We keep getting asked for a pillow block bearing unit for 25 mm shafts, from people who build light conveyors and farm machines. Two of them carry one shaft over a flat steel frame. It has to drop in where the usual ones sit: plain 25 mm h7 shaft, axis 36.5 mm above the frame, two M10 bolts 105 mm apart, give or take 3 mm because the frames are drilled by hand. Those frames are welded too, so expect the shaft to be up to 1.5 degrees out of line. Keep the unit within 155 mm long, 45 mm along the shaft and 80 mm high, and under 1 kg.

In normal running it sees 1.5 kN down towards the frame at 500 rpm, and should last 20,000 hours. Jams give it 7 kN downwards, standing still, with up to 1 kN endways. Conveyors reverse, so it must hold the shaft in both directions, fixed and freed with a hand tool and without machining the shaft. It works in dust, chaff and rain, at -15 to 70 °C. Customers regrease it in place through their own M6 nipple, but it ships without one and must stay closed until then. When the bearing wears out, they want to replace that and keep the rest.

Plan on 100,000 a year at a factory cost of about 4 euros. We're a bearing works with a small foundry. Our boring machines only reach in from one side, and final assembly has two people on one shift, so don't give them fiddly jobs.

# The design

## What the frame and the shaft settle

The shaft, its height and the bolt pattern are fixed; they match ISO 3228, size P205. The rest follows from four cases:

- Running: 1.5 kN at 500 rpm for 20,000 h is 600 million turns.
- Jam: 7 kN down, at rest.
- Thrust: 1 kN either way, through every grip between shaft and frame.
- Crooked frame: 1.5° of tilt, with the seals and the grease path still working.

## Letting a crooked shaft run

| Layout | Result at the brief's limits |
|---|---|
| Plain bush | At 0.65 m/s and a friction of 0.1, 1.5 kN makes 98 W of heat. Out. |
| Ball bearing in a cylindrical seat | Takes a fraction of a degree, not 1.5°. Out. |
| Split housing round a swivelling bearing | With 4 mm of iron beside a 52 mm seat, M8 cap screws stand 34 mm from the axis and their 14 mm bosses reach 41 mm. A 24 mm socket on a foot bolt reaches in to 40.5 mm, so they foul. It also adds a joint to machine. Out. |
| One-piece housing, ball bearing with a spherical outside | Swivels whole, so raceways and seals stay square. Chosen. |

I take the bearing's outside from ISO 9628: a 52 mm sphere on a ring 17 mm wide. A worn bearing can then be replaced with one of the same standard size, matched to the seat.

## Nine balls inside 52 mm

Balls of 7.938 mm run on a 39 mm pitch circle. That leaves 3.0 mm of steel under the inner raceway and 2.5 mm over the outer one.

- Static rating: 13.8 × 9 × 7.938² = 7.8 kN, against 7 kN.
- Dynamic rating: 1.3 × 59.9 × 9^(2/3) × 7.938^1.8 = 14 kN. Life is (14/1.5)³ = 813 million turns, or 27,000 h.

The balls go in with the inner ring pushed 3.6 mm aside. The 4.7 mm gap between the rings then opens to 8.3 mm. Nine touching balls span 188° between the first and last centres, so the last needs a push; ten would span 211°. Nine it is, and neither ring needs a filling notch.

## Trapping the bearing without a fastener

A circlip or a screwed ring means another groove, another part and another hand job. Instead, two opposite slots, 20 mm wide, run from the rear face to the middle of the seat. The bearing enters edgewise, held to one side so that its long end clears the throat, and is swung through 90°. Once a shaft is fitted it can't swing back. The slots are cast, so they cost no machining.

The seat is 0.01 mm tight on the sphere, which keeps the ring from turning. A spring pin in the outer ring stands in one slot and stops the ring should it creep.

This grip rules out an aluminium housing. Warmed by 50 °C, aluminium outgrows the steel ring by 52 × 11e-6 × 50 = 0.03 mm and the seat goes loose. Grey iron expands slightly less than the ring and stays tight.

## Gripping a plain shaft both ways

An eccentric collar tightens in one direction only. A tapered sleeve 2.5 mm thick would leave 0.5 mm of ring under the raceway. So two M6 set screws, 120° apart, press through the long end of the inner ring. At 4 N m each gives 4/(0.2 × 0.006) = 3.3 kN. The far side of the bore answers with the same, so three contacts at a friction of 0.12 hold 1.2 kN.

The screws sit 14.8 mm in front of the balls. The housing narrows to 22 mm at its top, with a low boss 0.7 mm proud, so a 3 mm key passes it by 1.4 mm.

## Chaff out, grease in

A steel flinger turns with each end of the inner ring and runs 0.5 mm inside the outer ring's mouth. Behind it stands a nitrile lip on a steel stiffener. The lip leans outward, so old grease can lift it and leave.

Grease enters an M6 port on the shoulder, 40° from the top, and fills a 3 mm groove round the seat. From there a 1.5 mm hole in the outer ring leads to the balls. At 1.5° of tilt that hole still overlaps the groove by 0.9 mm. A push-in cap closes the port.

## An iron arch on two feet

A solid block of 140 × 38 × 70.5 mm with a 52 mm bore would weigh about 2.1 kg. An arch of 34 mm radius on feet 13 to 14 mm high, relieved underneath, stays under the limit. The ring of iron is 8 mm thick over and under the seat, and 7 mm at the grease groove.

The casting parts on its middle plane, with 1.5° of draft each way. The bolt slots run across the pull, so each foot takes a small core. The boring bar enters from the rear, so that throat is 50.5 mm wide against 49.6 mm in front. Between them the seat is 14 mm wide, or 11 mm less the groove: 7,000/(52 × 11) = 12 MPa, a light pressure for iron. Bending governs, over the 60 mm relief and beside the loading slots, where the wall is under 6 mm; it has to be worked out before release.

## Pieces, materials and processes

| Piece | Material | Process | What it asks of the shape |
|---|---|---|---|
| Housing | Cast iron | Green sand casting; soles milled, seat turned, port tapped, painted | Draft, round corners, 2.5 mm stock on the soles |
| Outer and inner ring | 100Cr6 | Turned from tube, drilled soft, hardened, ground, honed | Holes away from the raceways |
| Cage halves, 2 | Steel DC01 | Blanked, pressed, pierced | One thickness, flats for the rivet heads |
| Seal stiffeners, 2 | Steel DC01 | Blanked, drawn, coated with bonding agent; crimped at assembly | Upright rim that passes the ring's mouth |
| Seals, 2 | Rubber NBR | Cured onto the stiffener | Small flat on the lip |
| Flingers, 2 | Steel DC01 | Blanked, drawn, sized, zinc plated | Radii at the bends |
| Port cap | LDPE | Injection moulded, two slides | Hollow stem, thin ribs |

Bought: 9 balls, 9 rivets of 1.2 mm, 2 knurled cup point screws M6 × 5 (ISO 4029), a 1.5 × 4 mm spring pin (ISO 8752) and about 2 ml of lithium grease.

## Order of assembly

1. Press the pin into the outer ring.
2. Push the inner ring aside, feed in the balls and space them.
3. Rivet the cage halves round the balls.
4. Grease, crimp in both seals, press on both flingers and run in the screws.
5. Pass the bearing edgewise into the housing and swing it home with a bar.
6. Push in the cap.

## Check against the brief

| Target | Verdict |
|---|---|
| 25 mm shaft, 36.5 mm height | Met as dimensioned |
| M10 bolts, 105 ± 3 mm | Met: 19 mm slots give each bolt ± 4.5 mm |
| 155 × 45 × 80 mm | Met: 140 × 38.8 × 70.5 mm; under 40 mm along the shaft when tilted |
| Under 1 kg | Estimated at 0.8 kg; to be weighed |
| 20,000 h | 27,000 h by calculation with clean grease; not shown in dust until the seals are tested |
| 7 kN jam | Bearing met at 7.8 kN; housing to be worked out in bending and proof loaded |
| 1 kN thrust | 1.2 kN by calculation; screw grip to be tested. Foot bolts met: at 20 kN each and a friction of 0.15 they hold 6 kN |
| 1.5° out of line | Met, once swung into line: the spring pin allows 7.5° |
| Both directions, hand tool | Met: a 3 mm key |
| Dust, chaff, rain, -15 to 70 °C | Nitrile and lithium grease serve from about -30 to 100 °C; sealing, and rust on the bare ring ends, to be tested |
| M6 nipple, closed until fitted | Thread met; the cap's hold to be tested |
| Bearing replaceable | It swings out with the shaft drawn; the spare must be picked to sit tight in the seat, and how we sort and mark spares for that is still to be settled |
| Two people on assembly | To be timed; one shift gives them about 2 minutes of labour a unit |
| 4 euros at 100,000 a year | Not costed; casting, grinding and assembly must be priced before release. The one-piece housing, cast slots and pressed cage, seal plates and flingers serve it |

Trade-offs I accept:

- The tight seat may need up to 15 N m to swivel (an estimate), so the fitter lines it up with a bar; a shaft alone won't do it gently.
- The screws push the shaft off centre by up to half its clearance, about 0.02 mm.
- The key enters only near the top, so the shaft is turned between screws. At 1.5° of tilt it clears the housing by 0.5 mm.
- The screws turn in the open; the machine must guard them.
- Only 0.8 mm of steel stands between the outer ring's grease hole and its seal groove.

design.py (build123d, millimetres) builds the pieces and their assembly, and ends with product, the parts list, where each made piece names the folder of its shop programs. Its other words: bodies: what moves as one, the first standing still; joins: how the copies of a body hold; joints: a tree, each at 0 in the pose drawn; holds_by: the pair that keeps a setting, or hand, or load; stops: copies that meet at the end of a range; couples: gears, screws, belts and cables; order: each copy with the way it comes from, and how far; show: about six seconds of the product at work; stands: false if it is held, hung or bolted down; mounted: what a wall, door or bench holds; set: formed after fitting; comes_out: pulls right out; planet: wheels on a carrier; part_of: the larger machine; carries: the load of its use; yearly: how many are made in a year; spec: the ratings, loads, sizes and flows of such a product; turn: leaves its place by turning; aside: pushed off its place meanwhile; fills: oil, gas, sand, potting or vacuum in a vessel, not drawn.

FILE: design.py
"""Two-bolt pillow block, size UCP205: a grey iron housing round a sealed, self-aligning ball bearing insert."""
from math import cos, radians, sin, sqrt, tan

from build123d import *


# Housing: soles on z = 0, shaft along y
LENGTH, WIDTH, AXIS_H = 140, 38, 36.5  # ISO 3228 P205
BOLT_PITCH, SLOT_L, SLOT_W = 105, 19, 13  # ISO 3228 P205, for M10 bolts
ARCH_R, FLANK_LEAN, TOP_W = 34, 3, 22
FOOT_END_H, FOOT_ROOT_H, KNEE_H, KNEE_R = 13, 14, 9, 80
ROOT_R, CORNER_R, EDGE_R, BLEND_R = 5, 3, 2, 1
PAD_H, PAD_W, PAD_L, PAD_TAPER = 16, 23, 132, 15
RELIEF_L, RELIEF_H = 60, 2.5
WAIST_L, WAIST_DEPTH = 59, 3
RECESS_D, RECESS_FLOOR_D, RECESS_R, RECESS_DISH = 58, 57, 3, 1.5
BOSS_W, BOSS_PROUD = 10, 0.7
DRAFT = 1.5  # from the parting on y = 0
SOLE_STOCK, CORE_D = 2.5, 45  # as cast
POCKET_L, POCKET_W, POCKET_H, POCKET_PITCH, POCKET_DRAFT = 24, 5, 4, 25.5, 5  # two under each foot
LOADING_W, LOADING_D = 20, 56.5  # loading slots from the rear face to the middle of the seat
SEAT_TIGHT = 0.01  # J7, matched to the insert so that it takes a bar to swing it
THROAT_D, REAR_THROAT_D = 49.6, 50.5  # break the edges of the seat; the boring bar and the insert enter at the rear
CHANNEL_W, CHANNEL_D, CHANNEL_AT = 3, 54, 4.1  # grease groove round the seat
PORT_ANGLE, PORT_Y = 40, -2
PORT_D, SPOT_D, SPOT_DEPTH = 6, 9, 0.8  # M6 for a DIN 71412 nipple

# Insert: about its own z, balls on z = 0, long end toward +z
BORE, SPHERE_D, OUTER_W = 25, 52, 17  # ISO 9628 UC205, for an h7 shaft
LONG_END, SHORT_END, HUB_D = 19.8, 14.3, 33.8
BORE_CHAMFER, END_CHAMFER, MOUTH_D = 0.8, 0.5, 46.6
LAND_D = 34.6  # raised between the flingers, for the lips to run on
BALLS, BALL_D, PITCH_D = 9, 7.938, 39
RACE_R, RADIAL_PLAY, SHOULDER_D = 4.12, 0.02, 44
SEAL_AT, SEAL_GROOVE_W, SEAL_GROOVE_D = 6.3, 1.1, 47.6
GREASE_D, GREASE_AT = 1.5, 4.75
CAGE_T, CAGE_W, CAGE_PLAY, CAGE_BEND_R = 0.6, 3.6, 0.08, 1.2  # rides on the balls, clear of both rings; pockets held to a band of 0.06
RIVET_D, RIVET_HEAD_D, RIVET_HEAD_H, RIVET_HOLE = 1.2, 2.1, 0.72, 1.3
STIFFENER_FLAT_D, STIFFENER_ID, STIFFENER_T = 44.8, 40.8, 0.4
RIM_L, RIM_FLARE = 1.15, 34  # the stiffener's rim as crimped into its groove
SEAL_D, SEAL_T, SEAL_SQUEEZE, WEB_T, LIP_W = 43.4, 1, 0.2, 0.8, 0.7
FLINGER_D, FLINGER_FACE, FLINGER_COLLAR_R, FLINGER_RIM_R = 45.6, 9.6, 0.8, 1.8
FLINGER_T, FLINGER_DEPTH, FLINGER_TIGHT = 0.4, 2.3, 0.1  # the collar is sized to a band of 0.05
SCREW_D, SCREW_L, SCREW_KEY, SOCKET_DEPTH, SCREW_CUP, SCREW_CHAMFER = 6, 5, 3, 2, 3, 0.5  # ISO 4029 M6x5
SCREW_AT, SCREW_ANGLES = LONG_END - 5, (23, 143)
PIN_D, PIN_L, PIN_WALL, PIN_SLOT, PIN_CHAMFER = 1.5, 4, 0.3, 0.15, 0.15  # ISO 8752 1.5x4, as fitted
PIN_AT, PIN_DEPTH, PIN_ANGLE = 4.4, 2.3, 6  # turned so that it trails as the insert is loaded
CAP_D, CAP_H, CAP_RIM, CAP_EDGE = 11, 1.4, 0.7, 0.5
CAP_SEAT_D, CAP_SEAT_H = 8, 1  # bears on the spot face
CAP_STEM_D, CAP_STEM_L, CAP_WALL = 3.6, 5.5, 0.9
RIBS, RIB_PITCH, RIB_D, RIB_ROOT, RIB_TIP = 3, 1.5, 6.05, 0.55, 0.45  # they spring out into the thread's grooves

SLOPE = tan(radians(DRAFT))
HEIGHT = AXIS_H + ARCH_R
RACE_OFFSET = RACE_R - BALL_D / 2 - RADIAL_PLAY / 4
INNER_RACE_AT, OUTER_RACE_AT = PITCH_D / 2 + RACE_OFFSET, PITCH_D / 2 - RACE_OFFSET
INSERT = Pos(0, 0, AXIS_H) * Rot(90, 0, 0)
LAND_END = FLINGER_FACE - FLINGER_DEPTH
PORT = Pos(0, PORT_Y, AXIS_H) * Rot(0, PORT_ANGLE, 0) * Pos(0, 0, ARCH_R - SPOT_DEPTH)
BALL_PLACES = PolarLocations(PITCH_D / 2, BALLS, start_angle=90)
RIVET_PLACES = PolarLocations(PITCH_D / 2, BALLS, start_angle=-90)
SCREW_PLACES = [Rot(0, 0, a) * Pos(BORE / 2 + SCREW_L, 0, SCREW_AT) * Rot(0, 90, 0) for a in SCREW_ANGLES]
PIN_PLACE = Rot(0, 0, PIN_ANGLE) * Pos(sqrt(SPHERE_D**2 / 4 - PIN_AT**2), 0, -PIN_AT) * Rot(0, 90, 0)
GREASE_HOLE = Pos(0, SPHERE_D / 2, GREASE_AT) * Rot(-90, 0, 0)


def corners(sketch, *points):
    return [sketch.vertices().sort_by_distance(p)[0] for p in points]


def make_casting():
    """The housing as cast, with stock on its soles and in its bore; the front half is built, then mirrored in the parting."""
    with BuildPart() as casting:
        with BuildSketch(Plane.XZ) as front:
            with BuildLine():
                arch = CenterArc((0, AXIS_H), ARCH_R, 90, FLANK_LEAN - 90)
                root = ((arch @ 1).X + ((arch @ 1).Y - FOOT_ROOT_H) * tan(radians(FLANK_LEAN)), FOOT_ROOT_H)
                relief = (RELIEF_L / 2 - RELIEF_H, RELIEF_H)
                Polyline(arch @ 1, root, (LENGTH / 2, FOOT_END_H), (LENGTH / 2, -SOLE_STOCK), (RELIEF_L / 2 + SOLE_STOCK, -SOLE_STOCK),
                         relief, (0, RELIEF_H), arch @ 0)
            make_face()
            fillet(corners(front, root), ROOT_R)
            fillet(corners(front, relief), CORNER_R)
            mirror(about=Plane.YZ)
        extrude(amount=WIDTH / 2 + 1, taper=DRAFT)
        with BuildSketch(Plane.YZ) as side:
            knee = (-WIDTH / 2 + KNEE_H * SLOPE, KNEE_H)
            Polygon((0, -SOLE_STOCK), (0, HEIGHT + 1), (-TOP_W / 2, HEIGHT + 1), knee, (-WIDTH / 2 - SOLE_STOCK * SLOPE, -SOLE_STOCK), align=None)
            fillet(corners(side, knee), KNEE_R)
        extrude(amount=LENGTH, both=True, mode=Mode.INTERSECT)
        ends = [e for e in casting.edges() if abs(e.center().X) > LENGTH / 2 - 1]
        fillet([e for e in ends if e.center().Y < 1 - WIDTH / 2 + CORNER_R], CORNER_R)
        fillet([e for e in casting.edges() if -WIDTH / 3 < e.center().Y < -1 and abs(e.center().Z - FOOT_END_H) < 0.5], EDGE_R)

        # Bolt pads
        with BuildPart() as pads:
            with BuildSketch(Plane.XY.offset(PAD_H)):
                SlotOverall(PAD_L, PAD_W)
            extrude(amount=KNEE_H - PAD_H, taper=-PAD_TAPER)
            split(bisect_by=Plane.XZ)
            split(bisect_by=Plane((0, 0, PAD_H), z_dir=(0, SLOPE, -1)))
            fillet([e for e in pads.edges() if e.center().Z > PAD_H - 1 and e.center().Y < -1], BLEND_R)
        fillet([e for e in casting.edges(Select.NEW) if e.center().Y < -0.1], BLEND_R)

        # Waist between the feet
        with BuildSketch():
            with BuildLine():
                waist = ThreePointArc((-WAIST_L / 2, -WIDTH / 2 - 0.5), (0, WAIST_DEPTH - WIDTH / 2), (WAIST_L / 2, -WIDTH / 2 - 0.5))
                Line(waist @ 1, waist @ 0)
            make_face()
        extrude(amount=AXIS_H, both=True, mode=Mode.SUBTRACT)

        # Dished recess and rough bore
        with BuildSketch(Plane.XY.offset(AXIS_H)) as recess:
            floor = (RECESS_FLOOR_D / 2, -OUTER_W / 2 - RECESS_DISH)
            Polygon((0, 0), (0, -WIDTH / 2), (RECESS_D / 2, -WIDTH / 2), floor, (SPHERE_D / 2 - 1, -OUTER_W / 2),
                    (CORE_D / 2 + OUTER_W * SLOPE, -OUTER_W / 2), (CORE_D / 2, 0), align=None)
            fillet(corners(recess, floor), RECESS_R)
        revolve(axis=Axis((0, 0, AXIS_H), (0, 1, 0)), mode=Mode.SUBTRACT)
        fillet([e for e in casting.edges(Select.NEW) if e.center().Y < -OUTER_W / 2], BLEND_R)
        mirror(about=Plane.XZ)

        # Low boss at the top of the front face
        with BuildPart() as boss:
            with BuildSketch(Plane.XZ.offset(TOP_W / 2 + BOSS_PROUD)):
                with Locations((0, AXIS_H)):
                    Circle(ARCH_R - 0.4)
                    Circle(RECESS_D / 2, mode=Mode.SUBTRACT)
                    Rectangle(BOSS_W, HEIGHT, align=(Align.CENTER, Align.MIN), mode=Mode.INTERSECT)
            extrude(amount=-BOSS_W / 4)
            fillet(boss.edges().group_by(Axis.Y)[0], BLEND_R)

        # Loading slots
        with BuildPart(mode=Mode.SUBTRACT) as loading:
            with BuildSketch(Plane.XZ.offset(-WIDTH / 2)):
                with Locations((0, AXIS_H)):
                    Circle(LOADING_D / 2 + WIDTH / 2 * SLOPE)
                    Rectangle(2 * LOADING_D, LOADING_W + WIDTH * SLOPE, mode=Mode.INTERSECT)
            extrude(amount=WIDTH / 2, taper=DRAFT)
            fillet(loading.edges().group_by(Axis.Y)[1], EDGE_R)
            fillet(loading.edges().group_by(Axis.Y)[0], BLEND_R)

        # Cored bolt slots in iron that is solid down to the sole, and a pocket on either side
        add(bolt_slots(PAD_H + 1), mode=Mode.SUBTRACT)
        with BuildPart(mode=Mode.SUBTRACT) as hollows:
            with BuildSketch(Plane.XY.offset(-SOLE_STOCK)):
                with GridLocations(BOLT_PITCH, POCKET_PITCH, 2, 2):
                    SlotOverall(POCKET_L, POCKET_W)
            extrude(amount=SOLE_STOCK + POCKET_H, taper=POCKET_DRAFT)
            fillet(hollows.edges().group_by(Axis.Z)[-1], BLEND_R)
    return casting.part


def bolt_slots(top):
    """Both slots as solids from under the soles up to top; they have their size at the pads, and widen downward."""
    flare = 2 * (PAD_H + SOLE_STOCK) * SLOPE
    with BuildPart() as slots:
        with BuildSketch(Plane.XY.offset(-SOLE_STOCK)):
            with GridLocations(BOLT_PITCH, 0, 2, 1):
                SlotOverall(SLOT_L + flare, SLOT_W + flare)
        extrude(amount=SOLE_STOCK + top, taper=DRAFT)
    return slots.part


def make_housing():
    with BuildPart() as housing:
        add(make_casting())
        split(bisect_by=Plane.XY)
        with Locations(INSERT):
            Sphere((SPHERE_D - SEAT_TIGHT) / 2, mode=Mode.SUBTRACT)
            Hole(THROAT_D / 2)
            Cylinder(REAR_THROAT_D / 2, WIDTH, align=(Align.CENTER, Align.CENTER, Align.MAX), mode=Mode.SUBTRACT)
            with Locations((0, 0, CHANNEL_AT)):
                Cylinder(CHANNEL_D / 2, CHANNEL_W, mode=Mode.SUBTRACT)
        with Locations(PORT * Pos(0, 0, SPOT_DEPTH)):
            CounterBoreHole(PORT_D / 2, SPOT_D / 2, SPOT_DEPTH, depth=ARCH_R / 2)
    return housing.part


def make_outer_ring():
    with BuildPart() as ring:
        with BuildSketch(Plane.XZ):
            Circle(SPHERE_D / 2)
            groove_end = SEAL_AT + SEAL_GROOVE_W
            Polygon((SHOULDER_D / 2, 0), (SPHERE_D, 0), (SPHERE_D, OUTER_W / 2), (MOUTH_D / 2, OUTER_W / 2), (MOUTH_D / 2, groove_end),
                    (SEAL_GROOVE_D / 2, groove_end), (SEAL_GROOVE_D / 2, SEAL_AT), (SHOULDER_D / 2, SEAL_AT), align=None, mode=Mode.INTERSECT)
            mirror(about=Plane.XZ)
            with Locations((OUTER_RACE_AT, 0)):
                Circle(RACE_R, mode=Mode.SUBTRACT)
        revolve(axis=Axis.Z)
        with Locations(GREASE_HOLE):
            Hole(GREASE_D / 2, depth=BALL_D)
        with Locations(PIN_PLACE):  # blind, so that nothing passes the seals through the pin
            Hole(PIN_D / 2, depth=PIN_DEPTH)
    return ring.part


def make_inner_ring():
    with BuildPart() as ring:
        with BuildSketch(Plane.XZ) as section:
            with Locations((BORE / 2, -SHORT_END)):
                Rectangle((HUB_D - BORE) / 2, LONG_END + SHORT_END, align=Align.MIN)
            chamfer(section.vertices().group_by(Axis.X)[0], BORE_CHAMFER)
            chamfer(section.vertices().group_by(Axis.X)[-1], END_CHAMFER)
            with Locations((HUB_D / 2, 0)):  # each end of the land stops a flinger, whose collar lies below the lip's path
                Rectangle(LAND_D - HUB_D, 2 * LAND_END)
            with Locations((INNER_RACE_AT, 0)):
                Circle(RACE_R, mode=Mode.SUBTRACT)
        revolve(axis=Axis.Z)
        with Locations(*SCREW_PLACES):
            Hole(SCREW_D / 2, depth=2 * SCREW_L)
    return ring.part


def pockets(offset):
    """The cage's ball pockets as solid domes, out to offset from the side that the balls touch."""
    r = BALL_D / 2 + CAGE_PLAY + offset
    with BuildPart() as dome:
        with BuildSketch(Plane.XZ) as section:
            Circle(r)
            Rectangle(r, r, align=Align.MIN, mode=Mode.INTERSECT)
            with Locations((0, offset)):
                Rectangle(0.8 * BALL_D, CAGE_T + offset, align=(Align.MIN, Align.MAX))
            fillet(corners(section, (sqrt(r**2 - offset**2), offset)), CAGE_BEND_R + CAGE_T - offset)
        revolve(axis=Axis.Z)
    return [place * dome.part for place in BALL_PLACES]


def make_cage_half():
    with BuildPart() as cage:
        Cylinder(SPHERE_D / 2, CAGE_T, align=(Align.CENTER, Align.CENTER, Align.MIN))
        add(pockets(CAGE_T))
        add(pockets(0), mode=Mode.SUBTRACT)
        with BuildSketch():
            Circle((PITCH_D + CAGE_W) / 2)
            Circle((PITCH_D - CAGE_W) / 2, mode=Mode.SUBTRACT)
            with RIVET_PLACES:
                Circle(RIVET_HOLE / 2, mode=Mode.SUBTRACT)
        extrude(amount=BALL_D, mode=Mode.INTERSECT)
    return cage.part


def make_stiffener(flare=RIM_FLARE):
    """The seal's steel plate, seat on z = 0. It goes in with its rim upright, and a punch flares that into the outer ring's groove."""
    bend = 1.5 * STIFFENER_T
    with BuildPart() as stiffener:
        with BuildSketch(Plane.XZ):
            with BuildLine():
                flat = Line((STIFFENER_ID / 2, STIFFENER_T / 2), (STIFFENER_FLAT_D / 2, STIFFENER_T / 2))
                knee = JernArc(flat @ 1, flat % 1, bend, flare)
                PolarLine(knee @ 1, RIM_L - bend * radians(flare - RIM_FLARE), flare)
            trace(line_width=STIFFENER_T)
        revolve(axis=Axis.Z)
    return stiffener.part


def make_seal():
    """Drawn as moulded. A free web carries a lip that leans outward at 45 degrees: the land swings it back, and old grease lifts it."""
    edge, bore, back = LAND_D / 2 - SEAL_SQUEEZE, STIFFENER_ID / 2, WEB_T - SEAL_T
    with BuildPart() as seal:
        with BuildSketch(Plane.XZ):
            Polygon((edge, 0), (edge + SEAL_T, -SEAL_T), ((SEAL_D - SEAL_T) / 2, -SEAL_T), (SEAL_D / 2, 0), (bore, 0), (bore, STIFFENER_T),
                    (bore - STIFFENER_T, STIFFENER_T), (bore - 1.5 * STIFFENER_T, back), (edge + LIP_W + STIFFENER_T - back, back),
                    (edge + LIP_W, STIFFENER_T), (edge, STIFFENER_T), align=None)
        revolve(axis=Axis.Z)
    return seal.part


def trough(offset, depth):
    """The flinger's section as a solid ring, in by offset from its outside; the outer face lies on z = 0."""
    inside, outside = (HUB_D - FLINGER_TIGHT) / 2 + offset, FLINGER_D / 2 - offset
    with BuildPart() as ring:
        with BuildSketch(Plane.XZ) as section:
            with Locations((inside, -depth)):
                Rectangle(outside - inside, depth - offset, align=Align.MIN)
            fillet(corners(section, (inside, -offset)), FLINGER_COLLAR_R - offset)
            fillet(corners(section, (outside, -offset)), FLINGER_RIM_R - offset)
        revolve(axis=Axis.Z)
    return ring.part


def make_flinger():
    with BuildPart() as flinger:
        add(trough(0, FLINGER_DEPTH))
        add(trough(FLINGER_T, FLINGER_DEPTH), mode=Mode.SUBTRACT)
    return flinger.part


def make_cap():
    """A push-in plug, seat on z = 0: its soft ribs fold over the crests of the port's thread, and a nail lifts it by the rim."""
    stem, hollow = CAP_STEM_D / 2, CAP_STEM_D / 2 - CAP_WALL
    with BuildPart() as cap:
        with BuildSketch(Plane.XZ) as section:
            crown, rim = (0, CAP_SEAT_H + CAP_H), (CAP_D / 2, CAP_SEAT_H + CAP_RIM)
            with BuildLine():
                TangentArc(crown, rim, tangent=(1, 0))
                Polyline(rim, (CAP_D / 2, CAP_SEAT_H), (CAP_SEAT_D / 2, CAP_SEAT_H), (CAP_SEAT_D / 2, 0), (stem, 0), (stem, -CAP_STEM_L),
                         (hollow, -CAP_STEM_L), (hollow - CAP_STEM_L * SLOPE, CAP_SEAT_H), (0, CAP_SEAT_H), crown)
            make_face()
            fillet(corners(section, rim), CAP_EDGE)
            with Locations(*[(0, -RIB_PITCH * (k + 1)) for k in range(RIBS)]):
                Polygon((stem, 0), (stem, -RIB_ROOT), (RIB_D / 2, -RIB_TIP), (RIB_D / 2, 0), align=None)
        revolve(axis=Axis.Z)
    return cap.part


def make_ball():
    with BuildPart() as ball:
        Sphere(BALL_D / 2)
    return ball.part


def make_rivet():
    with BuildPart() as rivet:
        with BuildSketch(Plane.XZ):
            with BuildLine():
                TangentArc((0, RIVET_HEAD_H), (RIVET_HEAD_D / 2, 0), tangent=(1, 0))
                Polyline((RIVET_HEAD_D / 2, 0), (RIVET_D / 2, 0), (RIVET_D / 2, -CAGE_T), (0, -CAGE_T), (0, RIVET_HEAD_H))
            make_face()
        revolve(axis=Axis.Z)
        mirror(about=Plane.XY.offset(-CAGE_T))
    return rivet.part


def make_set_screw():
    # Point and cup are 120 degree cones; the knurl on the point, which locks it in the shaft, is not drawn
    r, cup, rise = SCREW_D / 2, SCREW_CUP / 2, tan(radians(30))
    with BuildPart() as screw:
        with BuildSketch(Plane.XZ) as section:
            Polygon((0, 0), (0, cup * rise - SCREW_L), (cup, -SCREW_L), (r, (r - cup) * rise - SCREW_L), (r, 0), align=None)
            chamfer(corners(section, (r, 0)), SCREW_CHAMFER)
        revolve(axis=Axis.Z)
        with BuildSketch():
            RegularPolygon(SCREW_KEY / 2, 6, major_radius=False)
        extrude(amount=-SOCKET_DEPTH, mode=Mode.SUBTRACT)
    return screw.part


def make_stop_pin():
    with BuildPart() as pin:
        with Locations((0, 0, PIN_L / 2 - PIN_DEPTH)):
            Cylinder(PIN_D / 2, PIN_L)
            chamfer(pin.edges().filter_by(GeomType.CIRCLE), PIN_CHAMFER)
            Hole(PIN_D / 2 - PIN_WALL)
            Box(PIN_D, PIN_SLOT, PIN_L, align=(Align.MIN, Align.CENTER, Align.CENTER), mode=Mode.SUBTRACT)
    return pin.part


if __name__ == "__main__":
    ball, cage_half, rivet, set_screw = make_ball(), make_cage_half(), make_rivet(), make_set_screw()
    stiffener, seal, flinger = make_stiffener(), make_seal(), make_flinger()
    sides = [INSERT, INSERT * Rot(0, 180, 0)]
    assembly = Compound(children=[
        make_housing(),  # Housing-1
        PORT * make_cap(),  # Port cap-1
        INSERT * make_outer_ring(),  # Outer ring-1
        INSERT * PIN_PLACE * make_stop_pin(),  # Stop pin-1
        INSERT * make_inner_ring(),  # Inner ring-1
        *[INSERT * place * ball for place in BALL_PLACES],  # Ball
        *[side * cage_half for side in sides],  # Cage half
        *[INSERT * place * Pos(0, 0, CAGE_T) * rivet for place in RIVET_PLACES],  # Rivet
        *[side * Pos(0, 0, SEAL_AT) * stiffener for side in sides],  # Seal stiffener
        *[side * Pos(0, 0, SEAL_AT) * seal for side in sides],  # Seal
        *[side * Pos(0, 0, FLINGER_FACE) * flinger for side in sides],  # Flinger
        *[INSERT * place * set_screw for place in SCREW_PLACES],  # Set screw
    ])


def copies(name, count):
    return [f"{name}-{k + 1}" for k in range(count)]


def thread(male, d, start, end):
    return {"male": male, "d": d, "pitch": 1, "from": list(start), "to": list(end)}


def along(place, depth):
    return (place * Pos(0, 0, -depth)).position


CENTRE, SHAFT, FRONT, REAR = [0, 0, AXIS_H], [0, 1, 0], [0, -1, 0], [0, 1, 0]
SCREW_WAYS = [[cos(radians(a)), 0, sin(radians(a))] for a in SCREW_ANGLES]
BALL_TURNS = sorted(((k + 1, (360 * k / BALLS + 180) % 360 - 180) for k in range(BALLS)), key=lambda b: -abs(b[1]))
ORBIT_RATIO = (1 - BALL_D / PITCH_D) / 2
ROLL_RATIO = -ORBIT_RATIO * (PITCH_D + BALL_D) / BALL_D
STATIC_RATING = 7850  # newtons
CREEP = (PIN_ANGLE - 20, PIN_ANGLE + 20)  # degrees at which the pin meets the walls of its loading slot, should the outer ring slip
CRESCENT = 3.6  # the inner ring is pushed aside by this much to load the balls

product = {
    "name": "Pillow block bearing unit UCP205",
    "yearly": 100000,
    "pieces": {
        "Housing": {"folder": "housing", "material": "cast iron", "finish": "#1f4278 paint",
                    "threads": [thread(False, PORT_D, PORT.position, along(PORT, ARCH_R - SPOT_DEPTH - SPHERE_D / 2))]},
        "Port cap": {"folder": "port_cap", "material": "LDPE", "finish": "#215a9c plastic"},
        "Outer ring": {"folder": "outer_ring", "material": "bearing steel 100Cr6", "finish": "bright steel"},
        "Inner ring": {"folder": "inner_ring", "material": "bearing steel 100Cr6", "finish": "bright steel"},
        "Cage half": {"folder": "cage_half", "material": "steel DC01", "finish": "bright steel"},
        "Seal stiffener": {"folder": "seal_stiffener", "material": "steel DC01", "finish": "bright steel", "set": True},
        "Seal": {"folder": "seal", "material": "rubber NBR", "finish": "black rubber"},
        "Flinger": {"folder": "flinger", "material": "steel DC01", "finish": "zinc steel"},
        "Ball": {"bought": f"BALL {BALL_D}"},
        "Rivet": {"bought": f"RIVET {RIVET_D}x{2 * CAGE_T}"},
        "Stop pin": {"bought": "slotted spring pin ISO 8752 1.5 x 4, heavy duty", "material": "spring steel", "finish": "blackened steel", "grams": 0.04},
        "Set screw": {"bought": "knurled cup point set screw ISO 4029 M6x5, 45H", "material": "hardened alloy steel", "finish": "blackened steel", "grams": 0.7,
                      "threads": [thread(True, SCREW_D, (0, 0, 0), (0, 0, -SCREW_L))]},
    },
    "bodies": {
        "housing": ["Housing-1", "Port cap-1"],
        "outer ring": ["Outer ring-1", "Stop pin-1", *copies("Seal", 2), *copies("Seal stiffener", 2)],
        "inner ring": ["Inner ring-1", *copies("Flinger", 2)],
        "cage": [*copies("Cage half", 2), *copies("Rivet", BALLS)],
        **{name.lower(): [name] for name in copies("Ball", BALLS) + copies("Set screw", 2)},
    },
    "joins": [
        ["Port cap-1", "Housing-1", "press"],
        ["Stop pin-1", "Outer ring-1", "press"],
        *[[f"Seal-{k}", f"Seal stiffener-{k}", "overmould"] for k in (1, 2)],
        *[[f"Seal stiffener-{k}", "Outer ring-1", "crimp"] for k in (1, 2)],
        *[[f"Flinger-{k}", "Inner ring-1", "press"] for k in (1, 2)],
    ],
    "joints": [
        # The tight seat holds the angle; the machine's shaft sets it, at 2 degrees or less where the unit is regreased
        # The pin ends the tilt on one side only; with no shaft the insert leans on to 90 degrees and comes out
        {"name": "swivel", "type": "ball", "on": "housing", "moves": "outer ring", "at": CENTRE, "axis": SHAFT,
         "range": {"tilt": [-7.5, 7.5], "lean": [-40, 40], "turn": CREEP}, "holds_by": ["Outer ring-1", "Housing-1"]},
        {"name": "shaft", "type": "hinge", "on": "outer ring", "moves": "inner ring", "at": CENTRE, "axis": SHAFT},
        {"name": "orbit", "type": "hinge", "on": "outer ring", "moves": "cage", "at": CENTRE, "axis": SHAFT},
        *[{"name": f"roll {k}", "type": "hinge", "on": "cage", "moves": f"ball-{k}", "at": (INSERT * place).position, "axis": SHAFT}
          for k, place in enumerate(BALL_PLACES, 1)],
        # Keyed while turned to the top; the machine's shaft ends the inward travel
        *[{"name": f"lock {k}", "type": "screw", "on": "inner ring", "moves": f"set screw-{k}", "at": (INSERT * place).position, "axis": way,
           "pitch": 1, "range": [-180, 360 * SCREW_L], "comes_out": True} for k, (place, way) in enumerate(zip(SCREW_PLACES, SCREW_WAYS), 1)],
    ],
    "stops": [{"joint": "swivel.turn", "at": at, "between": ["Stop pin-1", "Housing-1"]} for at in CREEP],
    "couples": [
        {"follows": "orbit", "drive": "shaft", "ratio": ORBIT_RATIO, "between": ["Ball-1", "Outer ring-1"], "friction": True, "planet": True},
        *[{"follows": f"roll {k}", "drive": "shaft", "ratio": ROLL_RATIO, "between": [f"Ball-{k}", "Inner ring-1"], "friction": True, "planet": True}
          for k in range(1, BALLS + 1)],
    ],
    "order": [
        {"put": ["Housing-1"]},
        # Each seal is moulded onto its stiffener, not put on it
        *[{"group": f"seal {k}", "steps": [{"put": [f"Seal stiffener-{k}"]}, {"put": [f"Seal-{k}"], "from": way, "travel": 10}]} for k, way in ((1, FRONT), (2, REAR))],
        {"group": "insert", "steps": [
            {"put": ["Outer ring-1"]},
            {"put": ["Stop pin-1"], "from": [cos(radians(PIN_ANGLE)), 0, sin(radians(PIN_ANGLE))], "travel": 10},
            {"put": ["Inner ring-1"], "from": FRONT, "travel": 40},
            # All nine balls are fed in while the ring is aside, the last with a push, and only then spaced
            *[{"put": [f"Ball-{k}"], "turn": {"at": CENTRE, "axis": SHAFT, "angle": angle}, "aside": {"Inner ring-1": [0, 0, -CRESCENT]},
               "path": [[0, 0, -CRESCENT / 2], [0, 30, 0]]} for k, angle in BALL_TURNS],
            {"put": ["Cage half-1"], "from": FRONT, "travel": 30},
            {"put": ["Cage half-2"], "from": REAR, "travel": 30},
            # Drawn with both heads; the second is upset in place
            {"put": copies("Rivet", BALLS), "from": REAR, "travel": 30},
            {"put": ["@seal 1"], "from": FRONT, "travel": 30},
            {"put": ["@seal 2"], "from": REAR, "travel": 30},
            {"put": ["Flinger-1"], "from": FRONT, "travel": 30},
            {"put": ["Flinger-2"], "from": REAR, "travel": 30},
            *[{"put": [f"Set screw-{k + 1}"], "from": way, "travel": 15} for k, way in enumerate(SCREW_WAYS)],
        ]},
        # Edgewise through the loading slots, kept to one side so that the long end clears the seat, then swung home
        {"put": ["@insert"], "turn": {"at": CENTRE, "axis": [1, 0, 0], "angle": -90}, "path": [[0, 2, -0.4], [0, 3, -0.4], [0, 50, 0]]},
        {"put": ["Port cap-1"], "from": [sin(radians(PORT_ANGLE)), 0, cos(radians(PORT_ANGLE))], "travel": 15},
    ],
    "show": [
        {"move": {"lock 1": 720, "lock 2": 720}, "seconds": 0.7},
        {"move": {"swivel.tilt": 5}, "seconds": 0.6},
        {"move": {"swivel.tilt": 0, "swivel.lean": -5}, "seconds": 0.7},
        {"move": {"swivel.lean": 0}, "seconds": 0.5},
        {"move": {"lock 1": 0, "lock 2": 0}, "seconds": 0.7},
        {"move": {"shaft": 720}, "seconds": 3, "steady": True},
    ],
    "carries": [{"on": ["Inner ring-1"], "newtons": STATIC_RATING}],
    "fills": [{"in": "Outer ring-1", "of": "lithium grease", "litres": 0.002}],
    "part_of": "conveyor",
    "stands": False,
    "mounted": ["Housing-1"],
    "spec": {"size": [LENGTH, WIDTH / 2 + LONG_END, HEIGHT], "grams": 800,
             "mates": [["Housing-1", "UCP 205"], ["Housing-1", "M6"]],
             "loads": [{"on": "Inner ring-1", "newtons": STATIC_RATING, "way": [0, 0, -1], "at": CENTRE},
                       {"on": "Inner ring-1", "newtons": 0.2 * STATIC_RATING, "way": SHAFT, "at": CENTRE}],
             "flows": [{"of": "lithium grease", "bar": 2, "bore": 1.5, "in": along(PORT, CAP_STEM_L + 0.5),
                        "out": along(INSERT * GREASE_HOLE, (SPHERE_D - SHOULDER_D) / 2 + 0.2)}]},
}
